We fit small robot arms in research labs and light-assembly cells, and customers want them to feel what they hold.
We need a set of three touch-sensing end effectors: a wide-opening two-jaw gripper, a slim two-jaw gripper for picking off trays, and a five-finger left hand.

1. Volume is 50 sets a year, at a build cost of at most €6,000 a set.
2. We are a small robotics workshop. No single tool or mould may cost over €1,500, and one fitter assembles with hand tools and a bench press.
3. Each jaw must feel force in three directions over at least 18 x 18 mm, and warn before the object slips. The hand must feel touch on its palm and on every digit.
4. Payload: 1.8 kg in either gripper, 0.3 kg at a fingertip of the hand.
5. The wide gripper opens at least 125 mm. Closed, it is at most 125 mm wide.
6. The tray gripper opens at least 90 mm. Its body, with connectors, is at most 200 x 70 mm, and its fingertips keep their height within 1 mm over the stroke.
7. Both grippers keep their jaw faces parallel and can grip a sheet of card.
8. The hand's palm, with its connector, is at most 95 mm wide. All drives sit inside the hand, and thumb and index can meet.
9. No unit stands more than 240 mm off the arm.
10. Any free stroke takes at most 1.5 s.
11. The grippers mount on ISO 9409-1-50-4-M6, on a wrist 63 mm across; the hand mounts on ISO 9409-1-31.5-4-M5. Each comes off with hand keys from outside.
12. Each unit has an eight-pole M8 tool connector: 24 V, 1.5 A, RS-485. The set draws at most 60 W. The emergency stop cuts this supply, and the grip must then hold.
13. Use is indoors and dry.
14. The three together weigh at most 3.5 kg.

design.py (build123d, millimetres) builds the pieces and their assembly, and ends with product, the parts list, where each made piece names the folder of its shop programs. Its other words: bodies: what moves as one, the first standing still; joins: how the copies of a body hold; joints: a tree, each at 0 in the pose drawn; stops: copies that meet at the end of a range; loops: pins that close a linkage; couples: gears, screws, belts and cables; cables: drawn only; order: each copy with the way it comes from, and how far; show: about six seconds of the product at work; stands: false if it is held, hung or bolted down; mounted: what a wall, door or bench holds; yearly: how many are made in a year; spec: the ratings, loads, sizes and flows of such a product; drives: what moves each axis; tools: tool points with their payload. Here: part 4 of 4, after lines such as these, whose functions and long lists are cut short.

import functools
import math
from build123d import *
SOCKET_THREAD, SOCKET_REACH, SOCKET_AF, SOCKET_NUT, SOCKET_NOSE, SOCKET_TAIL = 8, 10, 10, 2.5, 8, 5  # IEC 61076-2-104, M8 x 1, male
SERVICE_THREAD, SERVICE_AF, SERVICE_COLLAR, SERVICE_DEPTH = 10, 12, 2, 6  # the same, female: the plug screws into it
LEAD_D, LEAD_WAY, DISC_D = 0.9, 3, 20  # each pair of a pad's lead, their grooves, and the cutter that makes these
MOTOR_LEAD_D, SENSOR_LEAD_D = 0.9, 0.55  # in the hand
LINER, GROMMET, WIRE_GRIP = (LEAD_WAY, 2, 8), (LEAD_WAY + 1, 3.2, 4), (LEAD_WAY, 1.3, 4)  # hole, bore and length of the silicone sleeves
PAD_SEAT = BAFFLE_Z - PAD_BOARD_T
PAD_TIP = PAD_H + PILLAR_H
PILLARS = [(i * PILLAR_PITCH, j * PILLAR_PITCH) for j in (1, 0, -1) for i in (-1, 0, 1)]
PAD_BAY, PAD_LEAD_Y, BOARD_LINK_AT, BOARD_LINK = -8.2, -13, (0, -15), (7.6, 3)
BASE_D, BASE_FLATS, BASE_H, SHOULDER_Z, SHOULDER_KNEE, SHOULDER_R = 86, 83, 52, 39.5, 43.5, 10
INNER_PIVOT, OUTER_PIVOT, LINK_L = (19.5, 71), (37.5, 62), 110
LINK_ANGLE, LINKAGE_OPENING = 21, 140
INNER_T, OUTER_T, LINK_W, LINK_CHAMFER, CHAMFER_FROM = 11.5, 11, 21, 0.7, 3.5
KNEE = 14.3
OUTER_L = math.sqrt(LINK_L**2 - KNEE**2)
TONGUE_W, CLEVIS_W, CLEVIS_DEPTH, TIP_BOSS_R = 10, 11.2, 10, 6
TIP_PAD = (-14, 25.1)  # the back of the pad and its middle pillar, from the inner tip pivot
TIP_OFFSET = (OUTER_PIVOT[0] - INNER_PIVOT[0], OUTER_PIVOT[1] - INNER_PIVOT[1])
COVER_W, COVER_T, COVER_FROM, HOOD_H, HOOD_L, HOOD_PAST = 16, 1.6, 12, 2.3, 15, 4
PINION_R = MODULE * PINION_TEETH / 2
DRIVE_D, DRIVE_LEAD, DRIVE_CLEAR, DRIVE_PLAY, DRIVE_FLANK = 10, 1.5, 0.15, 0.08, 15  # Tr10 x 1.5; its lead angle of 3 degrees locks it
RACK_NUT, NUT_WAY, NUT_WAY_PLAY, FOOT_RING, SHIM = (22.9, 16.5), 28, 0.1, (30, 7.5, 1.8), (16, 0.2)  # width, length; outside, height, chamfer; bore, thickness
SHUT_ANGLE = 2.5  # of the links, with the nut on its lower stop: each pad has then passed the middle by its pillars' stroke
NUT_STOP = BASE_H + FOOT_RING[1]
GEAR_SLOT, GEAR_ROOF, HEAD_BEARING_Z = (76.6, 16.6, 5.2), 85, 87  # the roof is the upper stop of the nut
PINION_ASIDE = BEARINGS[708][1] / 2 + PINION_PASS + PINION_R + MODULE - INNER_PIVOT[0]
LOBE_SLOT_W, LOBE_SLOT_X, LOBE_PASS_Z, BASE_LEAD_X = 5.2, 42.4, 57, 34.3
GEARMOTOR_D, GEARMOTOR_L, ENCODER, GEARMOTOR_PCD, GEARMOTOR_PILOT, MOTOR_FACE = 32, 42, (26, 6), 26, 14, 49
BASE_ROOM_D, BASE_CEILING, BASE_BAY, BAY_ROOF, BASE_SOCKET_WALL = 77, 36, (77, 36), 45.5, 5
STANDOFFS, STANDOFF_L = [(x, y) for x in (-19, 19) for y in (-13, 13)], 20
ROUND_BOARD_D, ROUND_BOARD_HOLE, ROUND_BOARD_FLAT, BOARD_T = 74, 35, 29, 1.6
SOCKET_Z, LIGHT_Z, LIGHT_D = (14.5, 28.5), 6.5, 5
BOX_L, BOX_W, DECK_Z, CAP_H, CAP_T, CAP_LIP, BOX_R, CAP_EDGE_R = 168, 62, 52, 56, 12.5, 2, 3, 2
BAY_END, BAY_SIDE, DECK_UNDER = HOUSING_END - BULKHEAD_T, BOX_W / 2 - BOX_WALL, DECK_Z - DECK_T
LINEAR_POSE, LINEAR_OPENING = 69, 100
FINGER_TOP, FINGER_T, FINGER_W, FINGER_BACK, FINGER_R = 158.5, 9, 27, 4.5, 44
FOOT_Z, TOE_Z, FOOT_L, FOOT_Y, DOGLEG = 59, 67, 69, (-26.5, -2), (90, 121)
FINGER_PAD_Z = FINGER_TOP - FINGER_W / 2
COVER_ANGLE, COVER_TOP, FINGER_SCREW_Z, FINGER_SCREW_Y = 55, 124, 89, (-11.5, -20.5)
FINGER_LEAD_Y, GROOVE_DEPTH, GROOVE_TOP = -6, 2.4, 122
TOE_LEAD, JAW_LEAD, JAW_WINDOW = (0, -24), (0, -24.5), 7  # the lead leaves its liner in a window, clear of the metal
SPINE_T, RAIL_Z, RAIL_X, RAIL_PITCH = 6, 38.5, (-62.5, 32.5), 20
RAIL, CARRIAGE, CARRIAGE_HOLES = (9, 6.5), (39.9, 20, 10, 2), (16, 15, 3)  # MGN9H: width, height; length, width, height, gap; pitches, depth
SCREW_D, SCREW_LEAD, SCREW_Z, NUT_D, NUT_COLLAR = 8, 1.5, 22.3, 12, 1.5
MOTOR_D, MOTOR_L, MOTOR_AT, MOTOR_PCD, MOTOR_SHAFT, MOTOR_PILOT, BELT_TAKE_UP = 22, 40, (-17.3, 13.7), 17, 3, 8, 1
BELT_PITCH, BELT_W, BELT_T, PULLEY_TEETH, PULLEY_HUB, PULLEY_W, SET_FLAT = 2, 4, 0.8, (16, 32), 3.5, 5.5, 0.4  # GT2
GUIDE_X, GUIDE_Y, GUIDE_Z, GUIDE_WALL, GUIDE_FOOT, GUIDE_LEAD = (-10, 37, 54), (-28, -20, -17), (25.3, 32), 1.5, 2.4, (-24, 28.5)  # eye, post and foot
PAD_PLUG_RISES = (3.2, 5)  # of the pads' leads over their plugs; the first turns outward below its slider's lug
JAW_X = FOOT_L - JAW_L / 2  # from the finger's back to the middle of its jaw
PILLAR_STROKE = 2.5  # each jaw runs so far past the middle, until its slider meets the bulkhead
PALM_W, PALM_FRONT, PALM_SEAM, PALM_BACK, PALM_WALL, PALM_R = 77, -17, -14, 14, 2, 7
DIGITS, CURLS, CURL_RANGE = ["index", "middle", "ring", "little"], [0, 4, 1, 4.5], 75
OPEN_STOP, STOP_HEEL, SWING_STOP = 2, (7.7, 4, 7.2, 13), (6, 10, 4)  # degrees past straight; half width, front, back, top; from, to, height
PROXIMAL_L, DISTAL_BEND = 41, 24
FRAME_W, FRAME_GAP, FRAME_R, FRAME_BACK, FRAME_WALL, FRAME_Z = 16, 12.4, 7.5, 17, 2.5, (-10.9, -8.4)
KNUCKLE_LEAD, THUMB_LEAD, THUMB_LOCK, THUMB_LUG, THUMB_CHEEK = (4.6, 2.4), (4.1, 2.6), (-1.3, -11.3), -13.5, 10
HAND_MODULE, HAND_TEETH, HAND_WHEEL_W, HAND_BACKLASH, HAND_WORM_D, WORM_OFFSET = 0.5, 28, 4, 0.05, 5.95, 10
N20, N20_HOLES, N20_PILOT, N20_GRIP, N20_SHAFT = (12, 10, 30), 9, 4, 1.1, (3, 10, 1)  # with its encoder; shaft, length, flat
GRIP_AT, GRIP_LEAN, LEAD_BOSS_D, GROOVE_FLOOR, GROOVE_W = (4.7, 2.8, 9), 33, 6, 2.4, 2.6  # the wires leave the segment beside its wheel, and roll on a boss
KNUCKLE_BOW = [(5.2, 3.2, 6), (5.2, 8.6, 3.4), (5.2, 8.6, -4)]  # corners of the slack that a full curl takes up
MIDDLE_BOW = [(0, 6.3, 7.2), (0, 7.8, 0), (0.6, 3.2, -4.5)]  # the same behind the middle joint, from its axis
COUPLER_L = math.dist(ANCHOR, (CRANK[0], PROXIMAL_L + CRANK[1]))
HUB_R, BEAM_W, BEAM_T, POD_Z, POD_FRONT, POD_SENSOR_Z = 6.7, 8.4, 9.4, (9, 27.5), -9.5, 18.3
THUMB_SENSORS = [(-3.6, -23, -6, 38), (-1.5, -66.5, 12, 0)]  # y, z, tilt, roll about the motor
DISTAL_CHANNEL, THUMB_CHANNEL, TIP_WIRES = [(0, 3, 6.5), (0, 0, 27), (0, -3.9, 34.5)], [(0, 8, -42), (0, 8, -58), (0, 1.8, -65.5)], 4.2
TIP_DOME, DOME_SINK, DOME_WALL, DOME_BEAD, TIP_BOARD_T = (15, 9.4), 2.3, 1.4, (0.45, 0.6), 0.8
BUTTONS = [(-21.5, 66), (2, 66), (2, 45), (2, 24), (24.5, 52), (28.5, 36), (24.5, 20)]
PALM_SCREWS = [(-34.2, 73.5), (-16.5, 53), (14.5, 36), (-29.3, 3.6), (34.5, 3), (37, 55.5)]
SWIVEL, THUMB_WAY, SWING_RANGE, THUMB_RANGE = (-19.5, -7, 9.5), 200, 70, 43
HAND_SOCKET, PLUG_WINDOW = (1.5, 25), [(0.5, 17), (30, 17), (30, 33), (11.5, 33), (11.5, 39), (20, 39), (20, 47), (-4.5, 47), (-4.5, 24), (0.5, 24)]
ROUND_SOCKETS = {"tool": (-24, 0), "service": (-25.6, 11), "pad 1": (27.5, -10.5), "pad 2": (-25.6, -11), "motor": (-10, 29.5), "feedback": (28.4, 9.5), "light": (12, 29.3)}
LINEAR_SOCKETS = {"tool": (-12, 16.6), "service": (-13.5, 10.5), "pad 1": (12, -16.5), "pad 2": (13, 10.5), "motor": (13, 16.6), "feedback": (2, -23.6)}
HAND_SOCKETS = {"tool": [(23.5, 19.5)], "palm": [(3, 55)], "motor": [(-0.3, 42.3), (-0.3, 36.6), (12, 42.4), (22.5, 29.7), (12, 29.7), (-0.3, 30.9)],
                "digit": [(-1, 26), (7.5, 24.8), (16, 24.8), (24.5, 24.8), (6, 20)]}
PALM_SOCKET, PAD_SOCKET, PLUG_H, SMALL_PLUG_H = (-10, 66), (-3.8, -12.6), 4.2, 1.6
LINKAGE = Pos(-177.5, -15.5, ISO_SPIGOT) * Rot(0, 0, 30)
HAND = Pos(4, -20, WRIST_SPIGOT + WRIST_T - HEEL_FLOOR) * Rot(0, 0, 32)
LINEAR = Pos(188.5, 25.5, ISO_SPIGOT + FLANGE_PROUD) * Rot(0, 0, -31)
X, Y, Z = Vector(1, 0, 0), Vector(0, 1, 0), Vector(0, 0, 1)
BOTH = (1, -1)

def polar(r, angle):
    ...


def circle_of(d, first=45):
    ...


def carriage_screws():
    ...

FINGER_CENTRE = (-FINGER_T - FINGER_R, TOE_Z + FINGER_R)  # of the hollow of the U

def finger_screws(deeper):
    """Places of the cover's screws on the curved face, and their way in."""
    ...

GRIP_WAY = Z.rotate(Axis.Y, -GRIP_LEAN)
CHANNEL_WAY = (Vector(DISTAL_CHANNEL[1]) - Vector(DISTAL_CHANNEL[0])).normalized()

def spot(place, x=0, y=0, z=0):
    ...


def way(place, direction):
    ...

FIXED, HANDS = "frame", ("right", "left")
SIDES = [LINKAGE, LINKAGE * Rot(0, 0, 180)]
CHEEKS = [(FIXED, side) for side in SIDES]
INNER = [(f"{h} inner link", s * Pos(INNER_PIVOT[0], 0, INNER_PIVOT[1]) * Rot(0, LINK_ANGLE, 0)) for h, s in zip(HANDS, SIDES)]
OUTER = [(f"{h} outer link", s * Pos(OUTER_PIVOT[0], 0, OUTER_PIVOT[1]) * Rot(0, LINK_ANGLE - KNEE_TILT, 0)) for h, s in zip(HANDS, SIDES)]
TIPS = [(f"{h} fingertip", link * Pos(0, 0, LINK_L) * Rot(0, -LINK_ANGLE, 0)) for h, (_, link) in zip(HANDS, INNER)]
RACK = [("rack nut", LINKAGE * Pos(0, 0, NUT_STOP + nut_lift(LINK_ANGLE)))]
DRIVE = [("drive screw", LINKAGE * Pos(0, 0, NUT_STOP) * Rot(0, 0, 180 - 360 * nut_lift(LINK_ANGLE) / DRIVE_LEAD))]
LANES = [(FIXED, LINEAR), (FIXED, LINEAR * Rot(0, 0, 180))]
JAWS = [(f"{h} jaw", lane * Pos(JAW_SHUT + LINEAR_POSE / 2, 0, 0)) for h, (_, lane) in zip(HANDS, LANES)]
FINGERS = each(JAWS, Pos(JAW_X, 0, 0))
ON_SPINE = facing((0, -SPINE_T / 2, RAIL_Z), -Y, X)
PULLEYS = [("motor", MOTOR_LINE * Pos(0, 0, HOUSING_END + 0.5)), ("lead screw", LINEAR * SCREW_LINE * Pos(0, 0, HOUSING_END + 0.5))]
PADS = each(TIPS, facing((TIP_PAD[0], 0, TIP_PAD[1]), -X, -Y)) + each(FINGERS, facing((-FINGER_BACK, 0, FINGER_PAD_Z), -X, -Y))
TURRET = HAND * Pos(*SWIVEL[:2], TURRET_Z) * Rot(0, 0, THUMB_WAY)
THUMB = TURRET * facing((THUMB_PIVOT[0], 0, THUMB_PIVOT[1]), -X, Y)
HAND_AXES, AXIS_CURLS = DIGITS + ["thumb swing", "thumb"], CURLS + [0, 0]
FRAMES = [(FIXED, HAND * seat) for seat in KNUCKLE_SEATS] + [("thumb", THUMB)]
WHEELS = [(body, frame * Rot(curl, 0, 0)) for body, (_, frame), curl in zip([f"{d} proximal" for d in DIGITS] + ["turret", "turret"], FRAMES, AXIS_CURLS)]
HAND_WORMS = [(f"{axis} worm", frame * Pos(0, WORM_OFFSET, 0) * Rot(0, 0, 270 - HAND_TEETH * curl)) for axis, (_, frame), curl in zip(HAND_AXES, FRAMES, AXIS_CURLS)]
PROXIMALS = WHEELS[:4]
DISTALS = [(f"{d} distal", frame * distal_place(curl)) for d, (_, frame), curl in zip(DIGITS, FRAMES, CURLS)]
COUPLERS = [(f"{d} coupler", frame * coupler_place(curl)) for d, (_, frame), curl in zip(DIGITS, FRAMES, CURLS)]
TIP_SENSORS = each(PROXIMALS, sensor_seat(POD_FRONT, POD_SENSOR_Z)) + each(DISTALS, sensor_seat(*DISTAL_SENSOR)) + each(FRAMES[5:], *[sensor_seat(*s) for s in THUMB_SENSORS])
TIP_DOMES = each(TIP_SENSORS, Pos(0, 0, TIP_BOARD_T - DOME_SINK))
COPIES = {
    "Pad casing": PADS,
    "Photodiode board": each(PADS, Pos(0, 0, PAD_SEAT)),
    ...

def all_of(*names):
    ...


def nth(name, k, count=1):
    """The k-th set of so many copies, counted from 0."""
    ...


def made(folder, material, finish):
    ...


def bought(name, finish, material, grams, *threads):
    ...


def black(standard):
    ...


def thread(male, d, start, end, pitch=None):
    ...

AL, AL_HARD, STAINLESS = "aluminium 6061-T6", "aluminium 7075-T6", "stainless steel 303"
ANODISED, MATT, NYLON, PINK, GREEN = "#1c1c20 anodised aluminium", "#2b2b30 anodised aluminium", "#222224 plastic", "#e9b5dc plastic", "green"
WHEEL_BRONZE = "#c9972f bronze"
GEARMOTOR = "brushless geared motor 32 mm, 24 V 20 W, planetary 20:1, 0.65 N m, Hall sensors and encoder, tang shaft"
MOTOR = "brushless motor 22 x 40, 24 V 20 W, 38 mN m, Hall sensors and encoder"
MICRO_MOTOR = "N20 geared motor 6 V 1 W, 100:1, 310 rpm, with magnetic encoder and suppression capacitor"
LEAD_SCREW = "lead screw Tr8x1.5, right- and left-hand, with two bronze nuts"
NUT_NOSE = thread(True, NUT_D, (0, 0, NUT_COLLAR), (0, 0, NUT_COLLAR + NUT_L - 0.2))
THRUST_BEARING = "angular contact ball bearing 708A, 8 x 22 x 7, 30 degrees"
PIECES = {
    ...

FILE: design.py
    "Worm bush": made("worm_bush", "phosphor bronze", "bronze"),
    "Thrust plug": made("thrust_plug", "phosphor bronze", "bronze"),
    "Hand worm": made("hand_worm", "stainless steel 420", "stainless steel"),
    "Hand worm wheel": made("hand_wheel", "phosphor bronze", WHEEL_BRONZE),
    "Thumb worm wheel": made("thumb_wheel", "phosphor bronze", WHEEL_BRONZE),
    "Swing spindle": made("swing_spindle", "alloy steel 42CrMo4", "blackened steel"),
    "Bending spindle": made("bending_spindle", "alloy steel 42CrMo4", "blackened steel"),
    "Joint bush": made("joint_bush", "phosphor bronze", "bronze"),
    "Proximal finger segment": made("proximal", "PA12", NYLON),
    "Distal finger segment": made("distal", "PA12", NYLON),
    "Coupling link": made("coupler", "stainless steel 304", "blackened stainless steel"),
    "Thumb turret": made("turret", AL_HARD, ANODISED),
    "Thumb": made("thumb", "PA12", NYLON),
    "Tip board": made("tip_board", "FR4", "black"),
    "Tip dome": made("tip_dome", "silicone", PINK),

    "Gearmotor": bought(GEARMOTOR, "steel", "steel", 175, *[thread(False, 3, (x, y, 0), (x, y, -6)) for x, y in circle_of(GEARMOTOR_PCD, 0)]),
    "Gearmotor shaft": bought(GEARMOTOR, "steel", "steel", 4),
    "Motor": bought(MOTOR, "steel", "steel", 86, *[thread(False, 2, (0, side * MOTOR_PCD / 2, 0), (0, side * MOTOR_PCD / 2, -4)) for side in BOTH]),
    "Motor shaft": bought(MOTOR, "steel", "steel", 2),
    "Micro gearmotor": bought(MICRO_MOTOR, "steel", "steel", 10, *[thread(False, 1.6, (side * N20_HOLES / 2, 0, 0), (side * N20_HOLES / 2, 0, -2.6)) for side in BOTH]),
    "Micro gearmotor shaft": bought(MICRO_MOTOR, "steel", "steel", 1),
    "Lead screw": bought(LEAD_SCREW, "stainless steel", "stainless steel", 46),
    "Right-hand nut": bought(LEAD_SCREW, "bronze", "bronze", 8, NUT_NOSE),
    "Left-hand nut": bought(LEAD_SCREW, "bronze", "bronze", 8, NUT_NOSE),
    "Rail": bought("profile rail MGN9 x 95", "steel", "steel", 36),
    "Carriage": bought("carriage MGN9H", "steel", "steel", 26, *[thread(False, 3, (x, z - RAIL_Z, CARRIAGE[2]), (x, z - RAIL_Z, CARRIAGE[2] - CARRIAGE_HOLES[2])) for x, z in carriage_screws()]),
    "Motor pulley": bought("pulley GT2, 16 teeth, bore 3", "aluminium", "aluminium", 2, thread(False, 2, (0, MOTOR_SHAFT / 2, PULLEY_HUB / 2), (0, MOTOR_SHAFT / 2 + 3.2, PULLEY_HUB / 2))),
    "Screw pulley": bought("pulley GT2, 32 teeth, bore 5", "aluminium", "aluminium", 5, thread(False, 2, (0, 2.5, PULLEY_HUB / 2), (0, 5.7, PULLEY_HUB / 2))),
    "Belt": bought("toothed belt GT2, 88 long, 4 wide", "black rubber", "rubber", 1),
    "Sleeve bush": bought("polymer flanged bush 10 x 11 x 10", "dark grey plastic", "PA6-GF30", 0.3),
    "Base bush": bought("polymer flanged bush 6 x 7 x 10", "dark grey plastic", "PA6-GF30", 0.2),
    "Tip bush": bought("polymer flanged bush 5 x 6 x 4", "dark grey plastic", "PA6-GF30", 0.1),
    "Standoff": bought("hexagon standoff M3 x 20, male-female", "brass", "brass", 3, thread(True, 3, (0, 0, 0), (0, 0, -6)), thread(False, 3, (0, 0, STANDOFF_L), (0, 0, STANDOFF_L - 7))),
    "Status light": bought("panel LED 5 mm, 3 V 10 mA, press fit, with leads", "#d9cfe0 plastic", "PC", 0.5),
    "Tool socket": bought("M8 panel socket, male, 8 pins, 24 V 1.5 A, with leads", "nickel", "brass", 5, thread(True, SOCKET_THREAD, (0, 0, 0), (0, 0, -SOCKET_TAIL))),
    "Service socket": bought("M8 panel socket, female, 4 poles, fixing thread M10 x 0.75, with leads", "nickel", "brass", 5, thread(True, SERVICE_THREAD, (0, 0, 0), (0, 0, -SOCKET_TAIL))),
    "Socket nut": bought("M8 x 1 panel nut", "nickel", "brass", 0.8, thread(False, SOCKET_THREAD, (0, 0, 0), (0, 0, SOCKET_NUT))),
    "Pad spacer": bought("spacer 1.8 x 3 x 0.8", "black plastic", "PA6", 0.01),
    "Lead liner": bought("silicone sleeve 3.2 x 2 x 8", "black rubber", "silicone", 0.05),
    "Grommet": bought("silicone sleeve 4.2 x 3.2 x 4", "black rubber", "silicone", 0.03),
    "Wire grip": bought("silicone sleeve 3.2 x 1.3 x 4", "black rubber", "silicone", 0.03),
    "Board link": bought("spring board-to-board connector, 2 x 6, 1.27 pitch, 2 high", "black plastic", "PBT-GF30", 0.1),
    **{f"{name} bearing {ring} ring": bought(THRUST_BEARING, "steel", "steel", grams) for name in ("Thrust", "Foot") for ring, grams in (("outer", 9), ("inner", 3))},
    **{f"Screw bearing {ring} ring": {"bought": "BEARING 695"} for ring in ("outer", "inner")},
    "Bearing shim": bought("shim ring DIN 988, 16 x 22 x 0.2", "steel", "steel", 0.3),  # its thickness is chosen to take up the bearings' end play
    "Flange pin": {"bought": "ISO2338 6x10"},
    "Dowel": {"bought": "ISO2338 3x10"},
    "Knuckle pin": {"bought": "ISO2338 3x16"},
    "Wrist pin": {"bought": "ISO2338 5x10"},
    # The knurls of these six kinds of pin are drawn as plain ends
    "Drive pin": bought("pin 2 x 8, knurled at one end", "stainless steel", "stainless steel", 0.2),
    "Middle pin": bought("pin 2 x 16, knurled at one end", "stainless steel", "stainless steel", 0.4),
    "Lock pin": bought("pin 2 x 20, knurled at one end", "stainless steel", "stainless steel", 0.5),
    "Link pin": bought("hardened pin 2.5 x 4, knurled at one end", "steel", "steel", 0.15),
    "Crank pin": bought("hardened pin 2.5 x 6, knurled at one end", "steel", "steel", 0.2),
    "Thrust pin": bought("hardened pin 2 x 16, knurled at one end", "steel", "steel", 0.4),
    "Bracket insert": {"bought": "INSERT M3x4"},
    # Yoke, tip, pad and set screws are too short to stretch: like the two lead nuts they go in with medium thread lock.
    "Flange screw": black("ISO10642 M3x10"),
    "Linear flange screw": black("ISO10642 M4x10"),
    "Body screw": black("ISO4762 M4x14"),
    "Gearmotor screw": black("ISO10642 M3x8"),
    "Yoke screw": black("ISO7380 M4x8"),
    "Cover screw": black("ISO10642 M2x6"),
    "Tip screw": black("ISO7380 M3x6"),
    "Board screw": black("ISO7380 M3x6"),
    "Pad plate screw": black("ISO7045 M1.6x8"),
    "Pad screw": black("ISO7380 M3x5"),
    "Frame screw": black("ISO10642 M3x8"),
    "Cap screw": black("ISO4762 M3x16"),
    "Rail screw": black("ISO4762 M3x8"),
    "Slider screw": black("ISO4762 M3x6"),
    "Motor screw": black("ISO4762 M2x6"),
    "Pulley set screw": black("ISO4026 M2x3"),
    "Jaw screw": black("ISO10642 M3x10"),
    "Strip screw": {"bought": "ISO7045 M2x3"},
    "Guide screw": black("ISO4762 M2x5"),
    "Tray screw": black("ISO4762 M3x14"),
    "Toe screw": black("ISO7380 M3x12"),
    "Palm screw": black("TAPPING 2.2x8"),
    "Knuckle screw": black("ISO4762 M2x5"),
    "Micro gearmotor screw": black("ISO4762 M1.6x3"),
    "Worm set screw": black("ISO4026 M2x2"),
    "Wheel set screw": black("ISO4026 M3x3"),
    "Bracket screw": black("ISO10642 M3x8"),
    "Thumb screw": black("ISO10642 M2x5"),
}

BODIES = {FIXED: []}
for name, copies in COPIES.items():
    for copy, (body, _) in zip(all_of(name), copies):
        BODIES.setdefault(body, []).append(copy)


def paired(copies, holders, how):
    """Joins copies to their holders, so many to each."""
    return [[copy, holders[k * len(holders) // len(copies)], how] for k, copy in enumerate(copies)]


PAD_REFLECTORS, HAND_FRAMES, HAND_WHEELS = len(PADS) * len(PILLARS), all_of("Knuckle frame", "Thumb frame"), all_of("Hand worm wheel", "Thumb worm wheel")
JOINS = [
    *paired(all_of("Reflector")[:PAD_REFLECTORS], all_of("Pillar skin"), "overmould"),
    *paired(all_of("Reflector")[PAD_REFLECTORS:], all_of("Tip dome", "Palm button"), "overmould"),
    *paired(all_of("Board link"), all_of("Photodiode board"), "solder"),
    *paired(all_of("Sleeve bush", "Base bush"), ["Upper body-1"], "press"),
    *paired(all_of("Status light") + nth("Dowel", 0, 2), ["Round base-1"], "press"),
    *paired(all_of("Thrust bearing inner ring", "Foot bearing inner ring"), ["Drive screw-1"], "press"),
    *paired(all_of("Flange pin") + nth("Dowel", 4), all_of("Flange", "Linear flange", "Flange"), "press"),
    *paired(all_of("Tip bush"), all_of("Fingertip carrier"), "press"),
    *paired(nth("Dowel", 1, 2), all_of("Jaw"), "press"),
    *paired(all_of("Screw bearing inner ring"), ["Lead screw-1"], "press"),
    *paired(all_of("Bracket insert"), ["Palm shell-1"], "press"),  # pressed in hot
    *paired(all_of("Wrist pin"), ["Wrist bracket-1"], "press"),
    *paired(all_of("Knuckle pin"), all_of("Hand worm wheel"), "press"),
    *paired(all_of("Swing spindle", "Bending spindle"), ["Thumb turret-1"], "press"),
    *paired(all_of("Drive pin"), all_of("Proximal finger segment"), "press"),
    *paired(all_of("Joint bush"), all_of("Proximal finger segment"), "press"),
    *paired(all_of("Middle pin"), all_of("Distal finger segment"), "press"),
    *paired(all_of("Crank pin"), all_of("Distal finger segment"), "press"),
    *paired(all_of("Link pin"), all_of("Knuckle frame"), "press"),
    *paired(all_of("Worm bush"), HAND_FRAMES, "press"),
    *paired(all_of("Thrust pin"), HAND_FRAMES, "press"),
    *paired(all_of("Lock pin"), ["Thumb-1"], "press"),
    *paired(all_of("Lead liner"), all_of("Outer link", "Fingertip carrier", "Finger", "Jaw", "Lead guide"), "press"),
    *paired(all_of("Grommet"), ["Round base-1", "Round base-1", "Thumb frame-2"], "press"),
    *paired(all_of("Wire grip"), all_of("Proximal finger segment", "Distal finger segment", "Knuckle frame"), "press"),
    *paired(all_of("Tip dome"), all_of("Proximal finger segment", "Distal finger segment", "Thumb", "Thumb"), "snap"),
]


def joint(name, kind, base, moves, place, axis, travel=None, **more):
    return {"name": name, "type": kind, "on": base, "moves": moves, "at": spot(place), "axis": way(place, axis), **({"range": [round(v, 2) for v in travel]} if travel else {}), **more}


def link_angle(opening):
    return math.degrees(math.asin((opening / 2 + PAD_TIP - TIP_PAD[0] - INNER_PIVOT[0]) / LINK_L)) - LINK_ANGLE


LINK_RANGE = SHUT_ANGLE - LINK_ANGLE, SHUT_ANGLE - LINK_ANGLE + math.degrees((GEAR_ROOF - NUT_STOP - RACK_NUT[1]) / PINION_R)
RACK_RANGE = [PINION_R * math.radians(angle) for angle in LINK_RANGE]
JAW_RANGE = -LINEAR_POSE / 2 - PILLAR_STROKE, (LINEAR_OPENING - LINEAR_POSE) / 2
JOINTS = [
    joint("linkage grip", "hinge", FIXED, *INNER[0], Y, LINK_RANGE),
    joint("left inner link", "hinge", FIXED, *INNER[1], Y, LINK_RANGE),
    joint("rack nut", "slide", FIXED, *RACK[0], Z, RACK_RANGE),
    joint("drive screw", "hinge", FIXED, *DRIVE[0], Z),
    *[joint(body, "hinge", FIXED, body, place, Y) for body, place in OUTER],
    *[joint(body, "hinge", link, body, place, Y) for (link, _), (body, place) in zip(INNER, TIPS)],
    *[joint(name, "slide", FIXED, body, place * ON_SPINE, X, JAW_RANGE) for name, (body, place) in zip(("linear grip", "left jaw"), JAWS)],
    *[joint(body, "hinge", FIXED, body, place, Z) for body, place in PULLEYS],
    *[joint(digit, "hinge", FIXED, body, place, X, (-OPEN_STOP - curl, CURL_RANGE - curl)) for digit, (body, place), curl in zip(DIGITS, PROXIMALS, CURLS)],
    *[joint(body, "hinge", base, body, place, X) for (base, _), (body, place) in zip(PROXIMALS, DISTALS)],
    *[joint(body, "hinge", FIXED, body, place, Z) for body, place in COUPLERS],
    joint("thumb swing", "hinge", FIXED, *WHEELS[4], X, (-OPEN_STOP, SWING_RANGE)),
    joint("thumb", "hinge", "turret", "thumb", THUMB, -X, (-OPEN_STOP, THUMB_RANGE), after={"thumb swing": SWING_RANGE}),
    *[joint(body, "hinge", base, body, place, Z) for (base, _), (body, place) in zip(FRAMES, HAND_WORMS)],
]
STOPS = [
    *[{"joint": "rack nut", "at": round(at, 2), "between": ["Rack nut-1", stop]} for at, stop in zip(RACK_RANGE, all_of("Foot ring", "Upper body"))],
    *[{"joint": name, "at": at, "between": pair} for k, name in enumerate(("linear grip", "left jaw"))
      for at, pair in zip(JAW_RANGE, (nth("Slider", k) + nth("Bulkhead", 1 - k), all_of("Right-hand nut", "Left-hand nut")))],
    *[{"joint": digit, "at": -OPEN_STOP - curl, "between": nth("Proximal finger segment", k) + nth("Knuckle frame", k)} for k, (digit, curl) in enumerate(zip(DIGITS, CURLS))],
    {"joint": "thumb swing", "at": -OPEN_STOP, "between": ["Thumb turret-1", "Palm shell-1"]},
    {"joint": "thumb", "at": -OPEN_STOP, "between": ["Thumb frame-2", "Thumb turret-1"]},
]
LOOPS = [{"between": [link, tip], "at": spot(place, TIP_OFFSET[0], 0, TIP_OFFSET[1]), "axis": way(place, Y)} for (link, _), (tip, place) in zip(OUTER, TIPS)]
LOOPS += [{"between": [link, distal], "at": spot(place, COUPLER_L), "axis": way(place, Z)} for (link, place), (distal, _) in zip(COUPLERS, DISTALS)]
COUPLES = [  # screws, racks and worms run in grease; screws and worms lock themselves at rest
    {"follows": "rack nut", "drive": "linkage grip", "ratio": math.radians(PINION_R), "between": ["Rack nut-1", "Pinion-1"]},
    {"follows": "left inner link", "drive": "rack nut", "ratio": 1 / math.radians(PINION_R), "between": ["Pinion-2", "Rack nut-1"]},
    {"follows": "drive screw", "drive": "rack nut", "ratio": -360 / DRIVE_LEAD, "between": ["Drive screw-1", "Rack nut-1"]},
    {"follows": "lead screw", "drive": "linear grip", "ratio": -360 / SCREW_LEAD, "between": ["Lead screw-1", "Right-hand nut-1"], "unit": True},
    {"follows": "left jaw", "drive": "lead screw", "ratio": -SCREW_LEAD / 360, "between": ["Left-hand nut-1", "Lead screw-1"], "unit": True},
    {"follows": "motor", "drive": "lead screw", "between": ["Motor pulley-1", "Screw pulley-1"], "belt": "Belt-1"},
    *[{"follows": f"{axis} worm", "drive": axis, "ratio": -HAND_TEETH, "between": nth("Hand worm", k) + [HAND_WHEELS[k]]} for k, axis in enumerate(HAND_AXES)],
]
DRIVES = [  # the linear grip's force is that of both jaws together; the hand gives 4 N at a fingertip
    {"joint": "linkage grip", "by": all_of("Gearmotor", "Gearmotor shaft"), "rated": 10, "peak": 13.5, "speed": 32},
    {"joint": "linear grip", "by": all_of("Motor", "Motor shaft"), "rated": 80, "peak": 120, "speed": 37.5},
    *[{"joint": axis, "by": nth("Micro gearmotor", k) + nth("Micro gearmotor shaft", k), "rated": 0.4, "peak": 0.55, "speed": 60} for k, axis in enumerate(HAND_AXES)],
]


def put(copies, place=None, direction=Z, travel=30):
    return {"put": copies, **({"from": way(place, direction), "travel": travel} if place else {})}


def slid(copies, place, *moves):
    return {"put": copies, "path": [way(place, move) for move in moves]}


def group(name, *steps):
    return {"group": name, "steps": list(steps)}


def from_both_sides(copies, place, travel=20):
    return [put(copies[0::2], place, Y, travel), put(copies[1::2], place, -Y, travel)]


def pad_steps(k):
    pad = PADS[k][1]
    return [
        group(f"skin {k + 1}", put(nth("Pillar skin", k)), put(nth("Reflector", k, len(PILLARS)), pad, -Z, 10)),
        group(f"lower board {k + 1}", put(nth("Photodiode board", k)), put(nth("Board link", k), pad, Z, 5)),
        group(f"pad {k + 1}", put(nth("Pad casing", k)), *[put(copies, pad, Z, 15) for copies in (
            [f"@lower board {k + 1}"], nth("Baffle", k), nth("Pinhole board", k), [f"@skin {k + 1}"], nth("Pad spacer", k, 4), nth("Pad plate", k), nth("Pad plate screw", k, 4))]),
    ]


def pad_on(k):
    return [put([f"@pad {k + 1}"], PADS[k][1], Z, 15), put(nth("Pad screw", k, 4), PADS[k][1], -Z, 15)]


def linkage_finger_steps(k):
    side, inner, outer = SIDES[k], INNER[k][1], OUTER[k][1]
    return [
        slid(nth("Pinion", k), side, (PINION_ASIDE, 0, 0), (0, 0, -45)),
        *from_both_sides(nth("Sleeve", k, 2), side),
        put(nth("Inner link", k), inner, Z, 50),
        put(nth("Drive shaft", k), side, Y, 55),
        put([f"@outer link {k + 1}"], outer, X + Z, 30),
        put(nth("Base pin", k), side, Y, 55),
        *from_both_sides(nth("Yoke screw", k, 2) + nth("Yoke screw", k + 2, 2), side),
        put([f"@fingertip {k + 1}"], inner, Z, 25),
        put(nth("Tip pin", k) + nth("Tip pin", k + 2), side, Y, 25),
        *from_both_sides(nth("Tip screw", k, 2) + nth("Tip screw", k + 2, 2), side),
        put(nth("Link cover", k), outer, X, 10),
        put(nth("Cover screw", k, 2), outer, X, 10),
    ]


def knuckle_steps(k):
    frame = FRAMES[k][1]
    return [
        put([HAND_FRAMES[k]]),
        put(nth("Worm bush", k), frame, Z, 20),
        put(nth("Micro gearmotor", k) + nth("Micro gearmotor shaft", k), frame, -Z, 15),
        put(nth("Micro gearmotor screw", k, 2), frame, Z, 25),
        put(nth("Hand worm", k), frame, Z, 20),
        put(nth("Worm set screw", k), HAND_WORMS[k][1], X, 2.5),
        put(nth("Thrust plug", k), frame, Z, 12),
        put(nth("Thrust pin", k), frame, X, 20),
    ]


def dome_steps(k):
    return group(f"dome {k + 1}", put(nth("Tip dome", k)), put(nth("Reflector", PAD_REFLECTORS + k), TIP_DOMES[k][1], -Z, 8))


def sensor_steps(k):
    return [put(nth("Tip board", k), TIP_SENSORS[k][1], Z, 8), put([f"@dome {k + 1}"], TIP_SENSORS[k][1], Z, 8)]


def digit_steps(k):
    frame, digit = FRAMES[k][1], DIGITS[k]
    return [
        group(f"{digit} root", put(nth("Proximal finger segment", k)), put(nth("Joint bush", k), frame, X, 12), put(nth("Wire grip", k), PROXIMALS[k][1], -GRIP_WAY, 12), put(nth("Hand worm wheel", k), PROXIMALS[k][1], -Z, 20), put(nth("Drive pin", k), frame, X, 15), *sensor_steps(k)),
        group(f"{digit} tip", put(nth("Distal finger segment", k)), put(nth("Wire grip", k + 4), DISTALS[k][1], -CHANNEL_WAY, 20), *sensor_steps(k + 4)),
        group(digit, *knuckle_steps(k), put(nth("Wire grip", k + 8), frame, -Z, 10), put([f"@{digit} root"], frame, -Y, 25), slid(nth("Coupling link", k), COUPLERS[k][1], (70, 0, 0)), put(nth("Knuckle pin", k), frame, X, 20),
              put([f"@{digit} tip"], DISTALS[k][1], Z, 20), put(nth("Middle pin", k), frame, X, 20), put(nth("Link pin", k) + nth("Crank pin", k), frame, -X, 8)),
    ]

LINKAGE_ORDER = [
    *[group(f"fingertip {k + 1}", put(nth("Fingertip carrier", k)), *from_both_sides(nth("Tip bush", k, 4), SIDES[k], 10), put(nth("Lead liner", k + 2), TIPS[k][1], -X, 10), *pad_on(k)) for k in range(2)],
    *[group(f"outer link {k + 1}", put(nth("Outer link", k)), put(nth("Lead liner", k), OUTER[k][1], -X - Z, 10)) for k in range(2)],
    group("drive screw", put(["Drive screw-1"]), {**put(["Rack nut-1"], LINKAGE, -Z, 30), "lead": DRIVE_LEAD, "at": spot(LINKAGE)},
          put(all_of("Thrust bearing outer ring", "Thrust bearing inner ring"), LINKAGE, Z, 12),  # each bearing is pressed by its inner ring, with the screw's other end on the anvil
          put(all_of("Foot bearing outer ring", "Foot bearing inner ring"), LINKAGE, -Z, 12)),
    group("linkage head", put(["Upper body-1"]), *[step for k in range(2) for step in from_both_sides(nth("Sleeve bush", k, 2) + nth("Base bush", k, 2), SIDES[k])],
          put(["Bearing shim-1"], LINKAGE, -Z, 50), put(["@drive screw"], LINKAGE, -Z, 50), *linkage_finger_steps(0), *linkage_finger_steps(1),
          put(["Foot ring-1"], LINKAGE, -Z, 12)),
    group("flange", put(["Flange-1"]), put(["Flange pin-1"], LINKAGE, -Z, 12), put(nth("Dowel", 4), LINKAGE, Z, 12)),
    put(["Round base-1"]),
    put(nth("Dowel", 0, 2) + nth("Grommet", 0, 2), LINKAGE, Z, 10),
    put(all_of("Gearmotor", "Gearmotor shaft"), LINKAGE, -Z, 62),
    put(all_of("Gearmotor screw"), LINKAGE, Z, 15),
    put(["@linkage head"], LINKAGE, Z, 20),
    put(all_of("Body screw"), LINKAGE, -Z, 65),
    put(all_of("Standoff"), LINKAGE, -Z, 55),
    put(["Round board-1"], LINKAGE, -Z, 30),
    put(nth("Board screw", 0, 4), LINKAGE, -Z, 35),
    put(["Tool socket-1", "Service socket-1"], LINKAGE, -X, 15),
    put(["Status light-1"], LINKAGE, -Y, 12),
    put(["@flange"], LINKAGE, -Z, 16),
    *[put(nth("Flange screw", k, 2), side, X, 14) for k, side in enumerate(SIDES)],
]
LINEAR_ORDER = [  # all that has a lead is on the drive, and is plugged in before the housing closes it
    group("screw", put(all_of("Lead screw", "Right-hand nut", "Left-hand nut")), *[put(nth("Slider", k), lane, -X, 75) for k, (_, lane) in enumerate(LANES)],
          *[put(nth("Screw bearing outer ring", k) + nth("Screw bearing inner ring", k), lane, X, 25) for k, (_, lane) in enumerate(LANES)]),
    group("motor end", put(["Bulkhead-1"]), put(all_of("Motor", "Motor shaft"), LINEAR, -X, 25), put(all_of("Motor screw"), LINEAR, X, 15)),
    group("board end", put(["Board tray-1"]), put(["Linear board-1"], LINEAR, Z, 10), put(nth("Board screw", 1, 4), LINEAR, Z, 10), put(["Bulkhead-2"], LINEAR, -X, 10), put(all_of("Tray screw"), LINEAR, -X, 18)),
    group("socket cap", put(["Socket cap-1"]), put(["Tool socket-2", "Service socket-2"], LINEAR, -X, 15)),
    *[group(f"guide {k + 1}", put(nth("Lead guide", k)), put(nth("Lead liner", k + 8), lane, -X, 10)) for k, (_, lane) in enumerate(LANES)],
    *[group(f"finger {k + 1}", put(nth("Finger", k)), put(nth("Lead liner", k + 4), place, Z, 10), *pad_on(k + 2), put(nth("Finger cover", k), place, -finger_screws(0)[1], 15), put(nth("Cover screw", k + 2, 2), place, -finger_screws(0)[1], 10))
      for k, (_, place) in enumerate(FINGERS)],
    group("linear drive", put(["Deck-1"]),
          *[step for k, (_, lane) in enumerate(LANES) for step in (put(nth("Rail", k), lane, -Y), put(nth("Rail screw", k, 5), lane, -Y), put(nth("Carriage", k), lane, X, 105))],
          put(["@screw"], LINEAR, -Z, 40),
          *[step for k, (_, lane) in enumerate(LANES) for step in (put(nth("Slider screw", k, 4), lane, -Y), put(nth("Jaw", k), lane, Z), put(nth("Jaw screw", k, 2), lane, -Y, 15),
                                                                   put([f"@guide {k + 1}"], lane, -Y, 20), put(nth("Guide screw", k, 2), lane, -Z, 10))],
          put(["@motor end"], LINEAR, X, 65), put(["@board end"], LINEAR, -X, 55), put(nth("Frame screw", 0, 4), LINEAR, Z, 12),
          put(all_of("Motor pulley", "Screw pulley"), LINEAR, X, 15), *[put(nth("Pulley set screw", k), place, Y, 6) for k, (_, place) in enumerate(PULLEYS)],
          {"put": ["Belt-1"], "in_place": "wound"},  # an endless belt, slipped on with the motor slid in, then tensioned in the motor's slots
          put(all_of("Slot strip"), LINEAR, X, 150), put(all_of("Strip screw"), LINEAR, Z, 8), put(nth("Dowel", 1, 2) + nth("Lead liner", 3, 2), LINEAR, Z, 10),
          put(["@socket cap"], LINEAR, -X, 15), put(nth("Cap screw", 1, 4), LINEAR, -X, 22),
          *[step for k in range(2) for step in (put([f"@finger {k + 1}"], LINEAR, Z, 20), put(nth("Toe screw", k, 2), LINEAR, Z, 15))]),
    group("linear flange", put(["Linear flange-1"]), put(["Flange pin-2"], LINEAR, -Z, 12)),
    put(["Housing-1"], LINEAR),
    put(["@linear drive"], LINEAR, Z, 55),
    put(nth("Frame screw", 1, 4), LINEAR, -Z, 12),
    put(["Belt cap-1"], LINEAR, X, 15),
    put(nth("Cap screw", 0, 4), LINEAR, X, 22),
    put(["@linear flange"], LINEAR, -Z, 12),
    put(all_of("Linear flange screw"), LINEAR, -Z, 14),
]
HAND_ORDER = [  # the pin holes of the sintered segments are reamed by hand first
    *[dome_steps(k) for k in range(len(TIP_DOMES))],
    *[group(f"button {k + 1}", put(nth("Palm button", k)), put(nth("Reflector", PAD_REFLECTORS + len(TIP_DOMES) + k), HAND, Y, 8)) for k in range(len(BUTTONS))],
    *[step for k in range(4) for step in digit_steps(k)],
    group("thumb", *knuckle_steps(5), put(["Grommet-3"], THUMB, Z, 20), put(["Thumb-1"], THUMB, -Z, 50), put(["Lock pin-1"], THUMB, X, 22), put(all_of("Thumb screw"), THUMB, Y, 8), *sensor_steps(8), *sensor_steps(9), put(["Thumb worm wheel-2"], THUMB, -Y, 20)),
    group("thumb swing", *knuckle_steps(4), put(["Thumb worm wheel-1"], HAND, -Y, 20), put(["Thumb turret-1"], HAND, Z, 10), put(["Swing spindle-1"], HAND, Z, 45), put(["Wheel set screw-1"], HAND, -Y, 8),
          put(["@thumb"], TURRET, X, 25), put(["Bending spindle-1"], THUMB, X, 25), put(["Wheel set screw-2"], THUMB, -Y, 8)),
    group("wrist", put(["Wrist bracket-1"]), put(["Wrist pin-1"], HAND, -Z, 12)),
    put(["Palm shell-1"], HAND),
    put(all_of("Bracket insert"), HAND, Y, 6),
    slid(["Socket nut-1"], HAND, (-4, 0, 0), (0, -25, 0)),
    *[put([f"@{axis}"], HAND, -Y, 35) for axis in HAND_AXES[:5]],
    put(all_of("Knuckle screw"), HAND, Y, 15),
    put(["Tool socket-3"], HAND, X, 15),
    put(["Hand board-1"], HAND, -Y, 15),
    put(all_of("Palm screw")[len(PALM_SCREWS):], HAND, -Y, 15),
    put(["Palm board-1"], HAND, -Y, 10),
    put([f"@button {k + 1}" for k in range(len(BUTTONS))], HAND, -Y, 10),
    put(["Palm cover-1"], HAND, -Y, 15),
    put(all_of("Palm screw")[:len(PALM_SCREWS)], HAND, -Y, 12),
    put(["@wrist"], HAND, -Z, 65),  # once the leads are plugged in through the window that it covers
    put(all_of("Bracket screw"), HAND, Y, 10),
]


def harness(d, count, *legs, ease=6):
    """So many cables side by side. Each leg is a body, a place on it, and corners of their way from there; the corners are rounded."""
    corners = [(body, Vector(spot(place, *point))) for body, place, *run in legs for point in run]
    steps = [b - a for (_, a), (_, b) in zip(corners, corners[1:])]
    shares = [step.length / (1 if k in (0, len(steps) - 1) else 2) - 0.05 for k, step in enumerate(steps)]
    points = [(*corners[0], steps[0].normalized())]
    for k, (body, corner) in enumerate(corners[1:-1]):
        lead = min(ease * d, *shares[k:k + 2])
        points += [(body, corner + step.normalized() * side * lead, step.normalized()) for side, step in zip((-1, 1), steps[k:k + 2])]
    points.append((*corners[-1], steps[-1].normalized()))
    points = [row for row, following in zip(points, points[1:]) if (following[1] - row[1]).length > 0.5] + points[-1:]
    aside, before, through = steps[0].cross(steps[1]).normalized(), points[0][2], [[] for _ in range(count)]
    for body, point, along in points:
        aside, before = aside - (before + along) * aside.dot(along) / (1 + before.dot(along)), along
        for k, rows in enumerate(through):
            shift = aside.rotate(Axis((0, 0, 0), along), 360 * k / count) * (d / 2 / math.sin(math.pi / count))
            rows.append([body, [round(v, 2) for v in point + shift], [round(v, 3) for v in along]])
    return [{"d": d, "finish": "black rubber", "through": rows} for rows in through]


def into(board, socket, height, rise):
    """The end of a cable, in its plug; height is measured from the board's underside."""
    return (*COPIES[board][0], (*socket, height + rise), (*socket, height))


def round_plug(name):
    return into("Round board", ROUND_SOCKETS[name], BOARD_T + PLUG_H, 8)


def linear_plug(name, rise=5):
    return into("Linear board", LINEAR_SOCKETS[name], BOARD_T + PLUG_H, rise)


def hand_plug(kind, k=0, rise=6):
    return into("Hand board", HAND_SOCKETS[kind][k], -PLUG_H if kind in ("tool", "motor") else -SMALL_PLUG_H, -rise)


def out_of_pad(k):
    return (*PADS[k], (*PAD_SOCKET, PAD_SEAT - 1), (0, PAD_LEAD_Y, PAD_SEAT - 1.2))


def linkage_lead(k):
    """Through the carrier, round its outer boss, down the outer link and round the base pin."""
    groove, boss = KNEE + OUTER_T / 2 - COVER_T - LEAD_WAY / 2, [(TIP_OFFSET[0] + u, 0, TIP_OFFSET[1] + v) for u, v in (polar(TIP_BOSS_R - 0.2, a) for a in (32, -8))]
    base = [[(35, 0, 20), (34.5, 5, 11.7)], [(-34.3, 1, 39), (-33, 8, 32), (-32.8, 11, 11.7)]][k]
    return harness(LEAD_D, 2, out_of_pad(k), (*TIPS[k], (-0.2, 0, TIP_PAD[1] + PAD_LEAD_Y), *boss), (*OUTER[k], (groove + 0.4, 0, OUTER_L - CLEVIS_DEPTH - 3), (groove, 0, groove)),
                   (*CHEEKS[k], (45.6, 0, 67), (44.4, 0, 54.6), (BASE_LEAD_X, 0, 54.4), (BASE_LEAD_X, 0, BAY_ROOF - 2)), (FIXED, LINKAGE, *base), round_plug(f"pad {k + 1}"), ease=4)


def linear_lead(k):
    """Down the finger, through the jaw, and in a rolling loop on its guide."""
    r, (x, z) = FINGER_R + COVER_T + GROOVE_DEPTH / 2 + 0.2, FINGER_CENTRE
    groove = [(x + u, FINGER_LEAD_Y, z + v) for u, v in (polar(r, -a) for a in range(0, COVER_ANGLE, 13))]
    back = [[(-22, *GUIDE_LEAD), (-29, -24, 22)], [(17, 24, GUIDE_LEAD[1]), (17, 23, 16), (-18, 22, 16), (-24, 21, 21.5)]][k]
    return harness(LEAD_D, 2, out_of_pad(k + 2), (*FINGERS[k], (-3, -0.5, FINGER_PAD_Z + PAD_LEAD_Y - 1), (-3.2, -3.2, 126), (-6.4, FINGER_LEAD_Y, DOGLEG[1]), *groove, (-33, -6.2, 72.4), (-40, -12, 69.8), (-49, -21, 68.6), (TOE_LEAD[0] - JAW_X, TOE_LEAD[1], 69)),
                   (*JAWS[k], (*JAW_LEAD, 47.6), (1.6, -20.6, 45.8), (7.5, -20.8, 45)), (*LANES[k], (24, -22, 44), (26, -23.5, 36), (22, *GUIDE_LEAD), (GUIDE_X[0] + LINER[2] / 2, *GUIDE_LEAD)), (FIXED, LINEAR, *back), linear_plug(f"pad {k + 1}", PAD_PLUG_RISES[k]), ease=4)


def out_of_sensor(k):
    return (*TIP_SENSORS[k], (TIP_WIRES, 0, -DOME_SINK - 0.5))


def finger_leads(k):
    """From both sensors along the back of the segment, then in a slack bow between hub and cheek, clear of wheel and worm, and through the frame's floor."""
    starts = [[out_of_sensor(k), (*PROXIMALS[k], (0, POD_FRONT + 2.9, POD_SENSOR_Z), (0, 2.9, POD_SENSOR_Z))],
              [out_of_sensor(k + 4), (*DISTALS[k], *DISTAL_CHANNEL[::-1]), (*PROXIMALS[k], *[Vector(corner) + Z * PROXIMAL_L for corner in MIDDLE_BOW], (0.6, 3.5, 19))]]
    return [cable for aside, start in zip((-0.3, 0.3), starts) for cable in harness(
        SENSOR_LEAD_D, 2, *start, (*PROXIMALS[k], *[Vector(GRIP_AT) + GRIP_WAY * along + Y * aside for along in (7, -0.9)]),
        (*FRAMES[k], *[Vector(corner) + Y * aside for corner in KNUCKLE_BOW], *[(KNUCKLE_LEAD[0], KNUCKLE_LEAD[1] + aside, z) for z in (FRAME_Z[1] + 2.2, FRAME_Z[0] - 3)]),
        (FIXED, HAND, *DIGIT_WAYS[k]), hand_plug("digit", k, 8), ease=4)]


def thumb_lead(d, x, y, start, plug):
    """Beside the motor, through its frame, over the wheel's small hub and into the palm."""
    u, v = THUMB_LEAD[0] + x, THUMB_LEAD[1] + y
    return harness(d, 2, *start, (*FRAMES[5], (u, v, -19), (u, v, FRAME_Z[1] + 1.8), (u, y - 5, -3.5), (u, y - 5, 2), (3.6 + x, y - 2.5, 10)),
                   (FIXED, HAND, (-12.5, 1.5 + x, 36.5 - y), (-4.5, 1.5 + x, 36 - y)), plug, ease=4)


DIGIT_WAYS = [[(-16.8, -6, 72), (-16.8, 9, 64), (-4, 8, 50)], [(1.2, -6, 76), (1.2, 9, 60), (3, 8, 40)],
              [(19.2, -6, 66), (19.2, 0, 58.5), (19.2, 8.5, 58), (14.5, 9, 55), (19.5, 8, 38)], [(35.4, -5.5, 57.5), (35.4, 7.5, 44), (27, 8.5, 36)]]
HAND_MOTOR_WAYS = [[(-25.8, 6, 53), (-24, 9.5, 56), (-15, 9.5, 59), (-3, 8, 48)], [(-7.8, 1, 56.1), (-3, 2, 46)], [(10.2, 2.5, 45.1)],
                   [(27.5, 3.5, 32.1), (26, 3.5, 30)], [(21.4, 3, 9.5), (26, 3.5, 10), (24, 5.5, 17), (14, 9, 27)]]
# Supply: each unit takes 24 V, 1.5 A and RS-485 from the arm through its tool socket; the arm's stop button cuts this supply, and screws and worms then hold.
# When power returns each axis stays at rest; only on a separate command does it find its zero again on its opening stop, at low current.
# Rails: VM, 24 V 1.5 A behind fuse, diode and clamp; +3V3, 0.6 A from an LMR16006; on the hand also +6V, 3 A from a TPS54360.
# Each gripper: a DRV8313 (2.5 A peak) drives the motor by three phase wires; Hall sensors and encoder reach the controller's timers by the feedback harness;
#   each pad takes +3V3 by one twisted pair and answers on a serial port by another; a transistor switches the status light. There are no brakes and no fans.
# Hand: three DRV8847 (0.75 A a motor, four at once) drive the six motors, each by a pair beside its encoder's cable; the ten tip sensors and the palm board's seven answer on I2C lines of their own.
CABLES = [
    *harness(1.3, 2, (FIXED, LINKAGE, (SOCKET_REACH - BASE_FLATS / 2, 0, SOCKET_Z[0])), round_plug("tool")),
    *harness(1, 2, (FIXED, LINKAGE, (SOCKET_REACH - BASE_FLATS / 2, 0, SOCKET_Z[1]), (-27, 0, 29.5), (-27, -7, 32), (-32.5, -10, 28), (-32.8, -11, 11.7)), round_plug("service")),
    *harness(0.8, 2, (FIXED, LINKAGE, (0, -34, LIGHT_Z), (0, -30, LIGHT_Z), (3, -29.3, 12)), round_plug("light")),
    *harness(1.1, 3, (FIXED, LINKAGE, (-5, -15.2, 10.5)), round_plug("motor")),
    *harness(1.3, 2, (FIXED, LINKAGE, (15.2, -5, 10.5)), round_plug("feedback")),
    *[cable for k in range(2) for cable in linkage_lead(k)],
    *harness(1.3, 2, (FIXED, LINEAR, (SOCKET_REACH - BOX_L / 2, 14.5, 30), (-73, 17.5, 35.5), (-55.5, 17.5, 35.5)), linear_plug("tool", 8)),
    *harness(1, 2, (FIXED, LINEAR, (SOCKET_REACH - BOX_L / 2, -9, 29), (-73.5, 11.5, 38), (-57, 12, 38)), linear_plug("service", 8)),
    *harness(1.1, 3, (FIXED, LINEAR, (BAY_END - MOTOR_L, -15, 12), (16, -13, 10.5), (0, 14, 10.5), (-17, 16.6, 13), (-22, 16.6, 21)), linear_plug("motor", 7)),
    *harness(1.3, 2, (FIXED, LINEAR, (BAY_END - MOTOR_L, -21, 13.8), (-20, -24, 15)), linear_plug("feedback", 6)),
    *[cable for k in range(2) for cable in linear_lead(k)],
    *harness(1.2, 2, (FIXED, HAND, (PALM_W / 2 - SOCKET_REACH, *HAND_SOCKET)), hand_plug("tool")),
    *harness(1, 2, (FIXED, HAND, (PALM_SOCKET[0], PALM_SEAM + BOARD_T + SMALL_PLUG_H, PALM_SOCKET[1]), (PALM_SOCKET[0], -5.4, PALM_SOCKET[1]), (0.6, -5.6, 62.5), (1.5, 0.5, 61)), hand_plug("palm", 0, 8)),
    *[cable for k, run in enumerate(HAND_MOTOR_WAYS) for cable in harness(MOTOR_LEAD_D, 2, (FIXED, HAND, *run), hand_plug("motor", k, 5))],
    *[cable for k in range(4) for cable in finger_leads(k)],
    *thumb_lead(MOTOR_LEAD_D, -0.7, 0, [(*FRAMES[5], (-5.3, 5.8, FRAME_Z[0] - N20[2]), (-5.3, 5.6, -27), (-3.5, 3, -24))], hand_plug("motor", 5)),
    *thumb_lead(SENSOR_LEAD_D, 0.8, -0.6, [out_of_sensor(8), (*FRAMES[5], (6.3, 2, THUMB_SENSORS[0][1]))], hand_plug("digit", 4, 8)),
    *thumb_lead(SENSOR_LEAD_D, 0.8, 0.6, [out_of_sensor(9), (*FRAMES[5], *THUMB_CHANNEL[::-1], (5.3, 5.7, -41.5), (5.3, 5.6, -27), (3.5, 3.5, -23))], hand_plug("digit", 4, 8)),
]

product = {
    "name": "Tactile robot grippers: linkage gripper, five-finger hand and linear gripper",
    "yearly": 50,
    "pieces": PIECES,
    "bodies": BODIES,
    "joins": JOINS,
    "joints": JOINTS,
    "stops": STOPS,
    "loops": LOOPS,
    "couples": COUPLES,
    "drives": DRIVES,
    "tools": [{"on": "Pillar skin-1", "at": spot(PADS[0][1], z=PAD_TIP), "payload_kg": 1.8},
              {"on": "Pillar skin-3", "at": spot(PADS[2][1], z=PAD_TIP), "payload_kg": 1.8},
              {"on": "Tip dome-5", "at": spot(TIP_DOMES[4][1], z=TIP_DOME[1] / 2), "payload_kg": 0.3}],
    "cables": CABLES,
    "order": [step for k in range(len(PADS)) for step in pad_steps(k)] + LINKAGE_ORDER + LINEAR_ORDER + HAND_ORDER,
    "show": [
        {"move": {"linkage grip": link_angle(LINKAGE_OPENING), "linear grip": JAW_RANGE[1], "thumb swing": SWING_RANGE}, "seconds": 1.3},
        {"move": {"linkage grip": link_angle(2), "linear grip": 1 - LINEAR_POSE / 2, "thumb": 22, **dict(zip(DIGITS, (40, 36, 55, 60)))}, "seconds": 2},
        {"light": True, "seconds": 0.5},
        {"move": {"linkage grip": 0, "linear grip": 0, "thumb": 0, **dict.fromkeys(DIGITS, 0)}, "seconds": 1.3},
        {"move": {"thumb swing": 0}, "seconds": 1.2},
    ],
    "stands": False,
    "mounted": ["Flange-1", "Linear flange-1", "Wrist bracket-1"],
    "spec": {"grams": 2750, "volts": 24, "watts": 60, "mates": [["Flange-1", "PCD 50"], ["Linear flange-1", "PCD 50"], ["Wrist bracket-1", "PCD 31.5"]]},
}
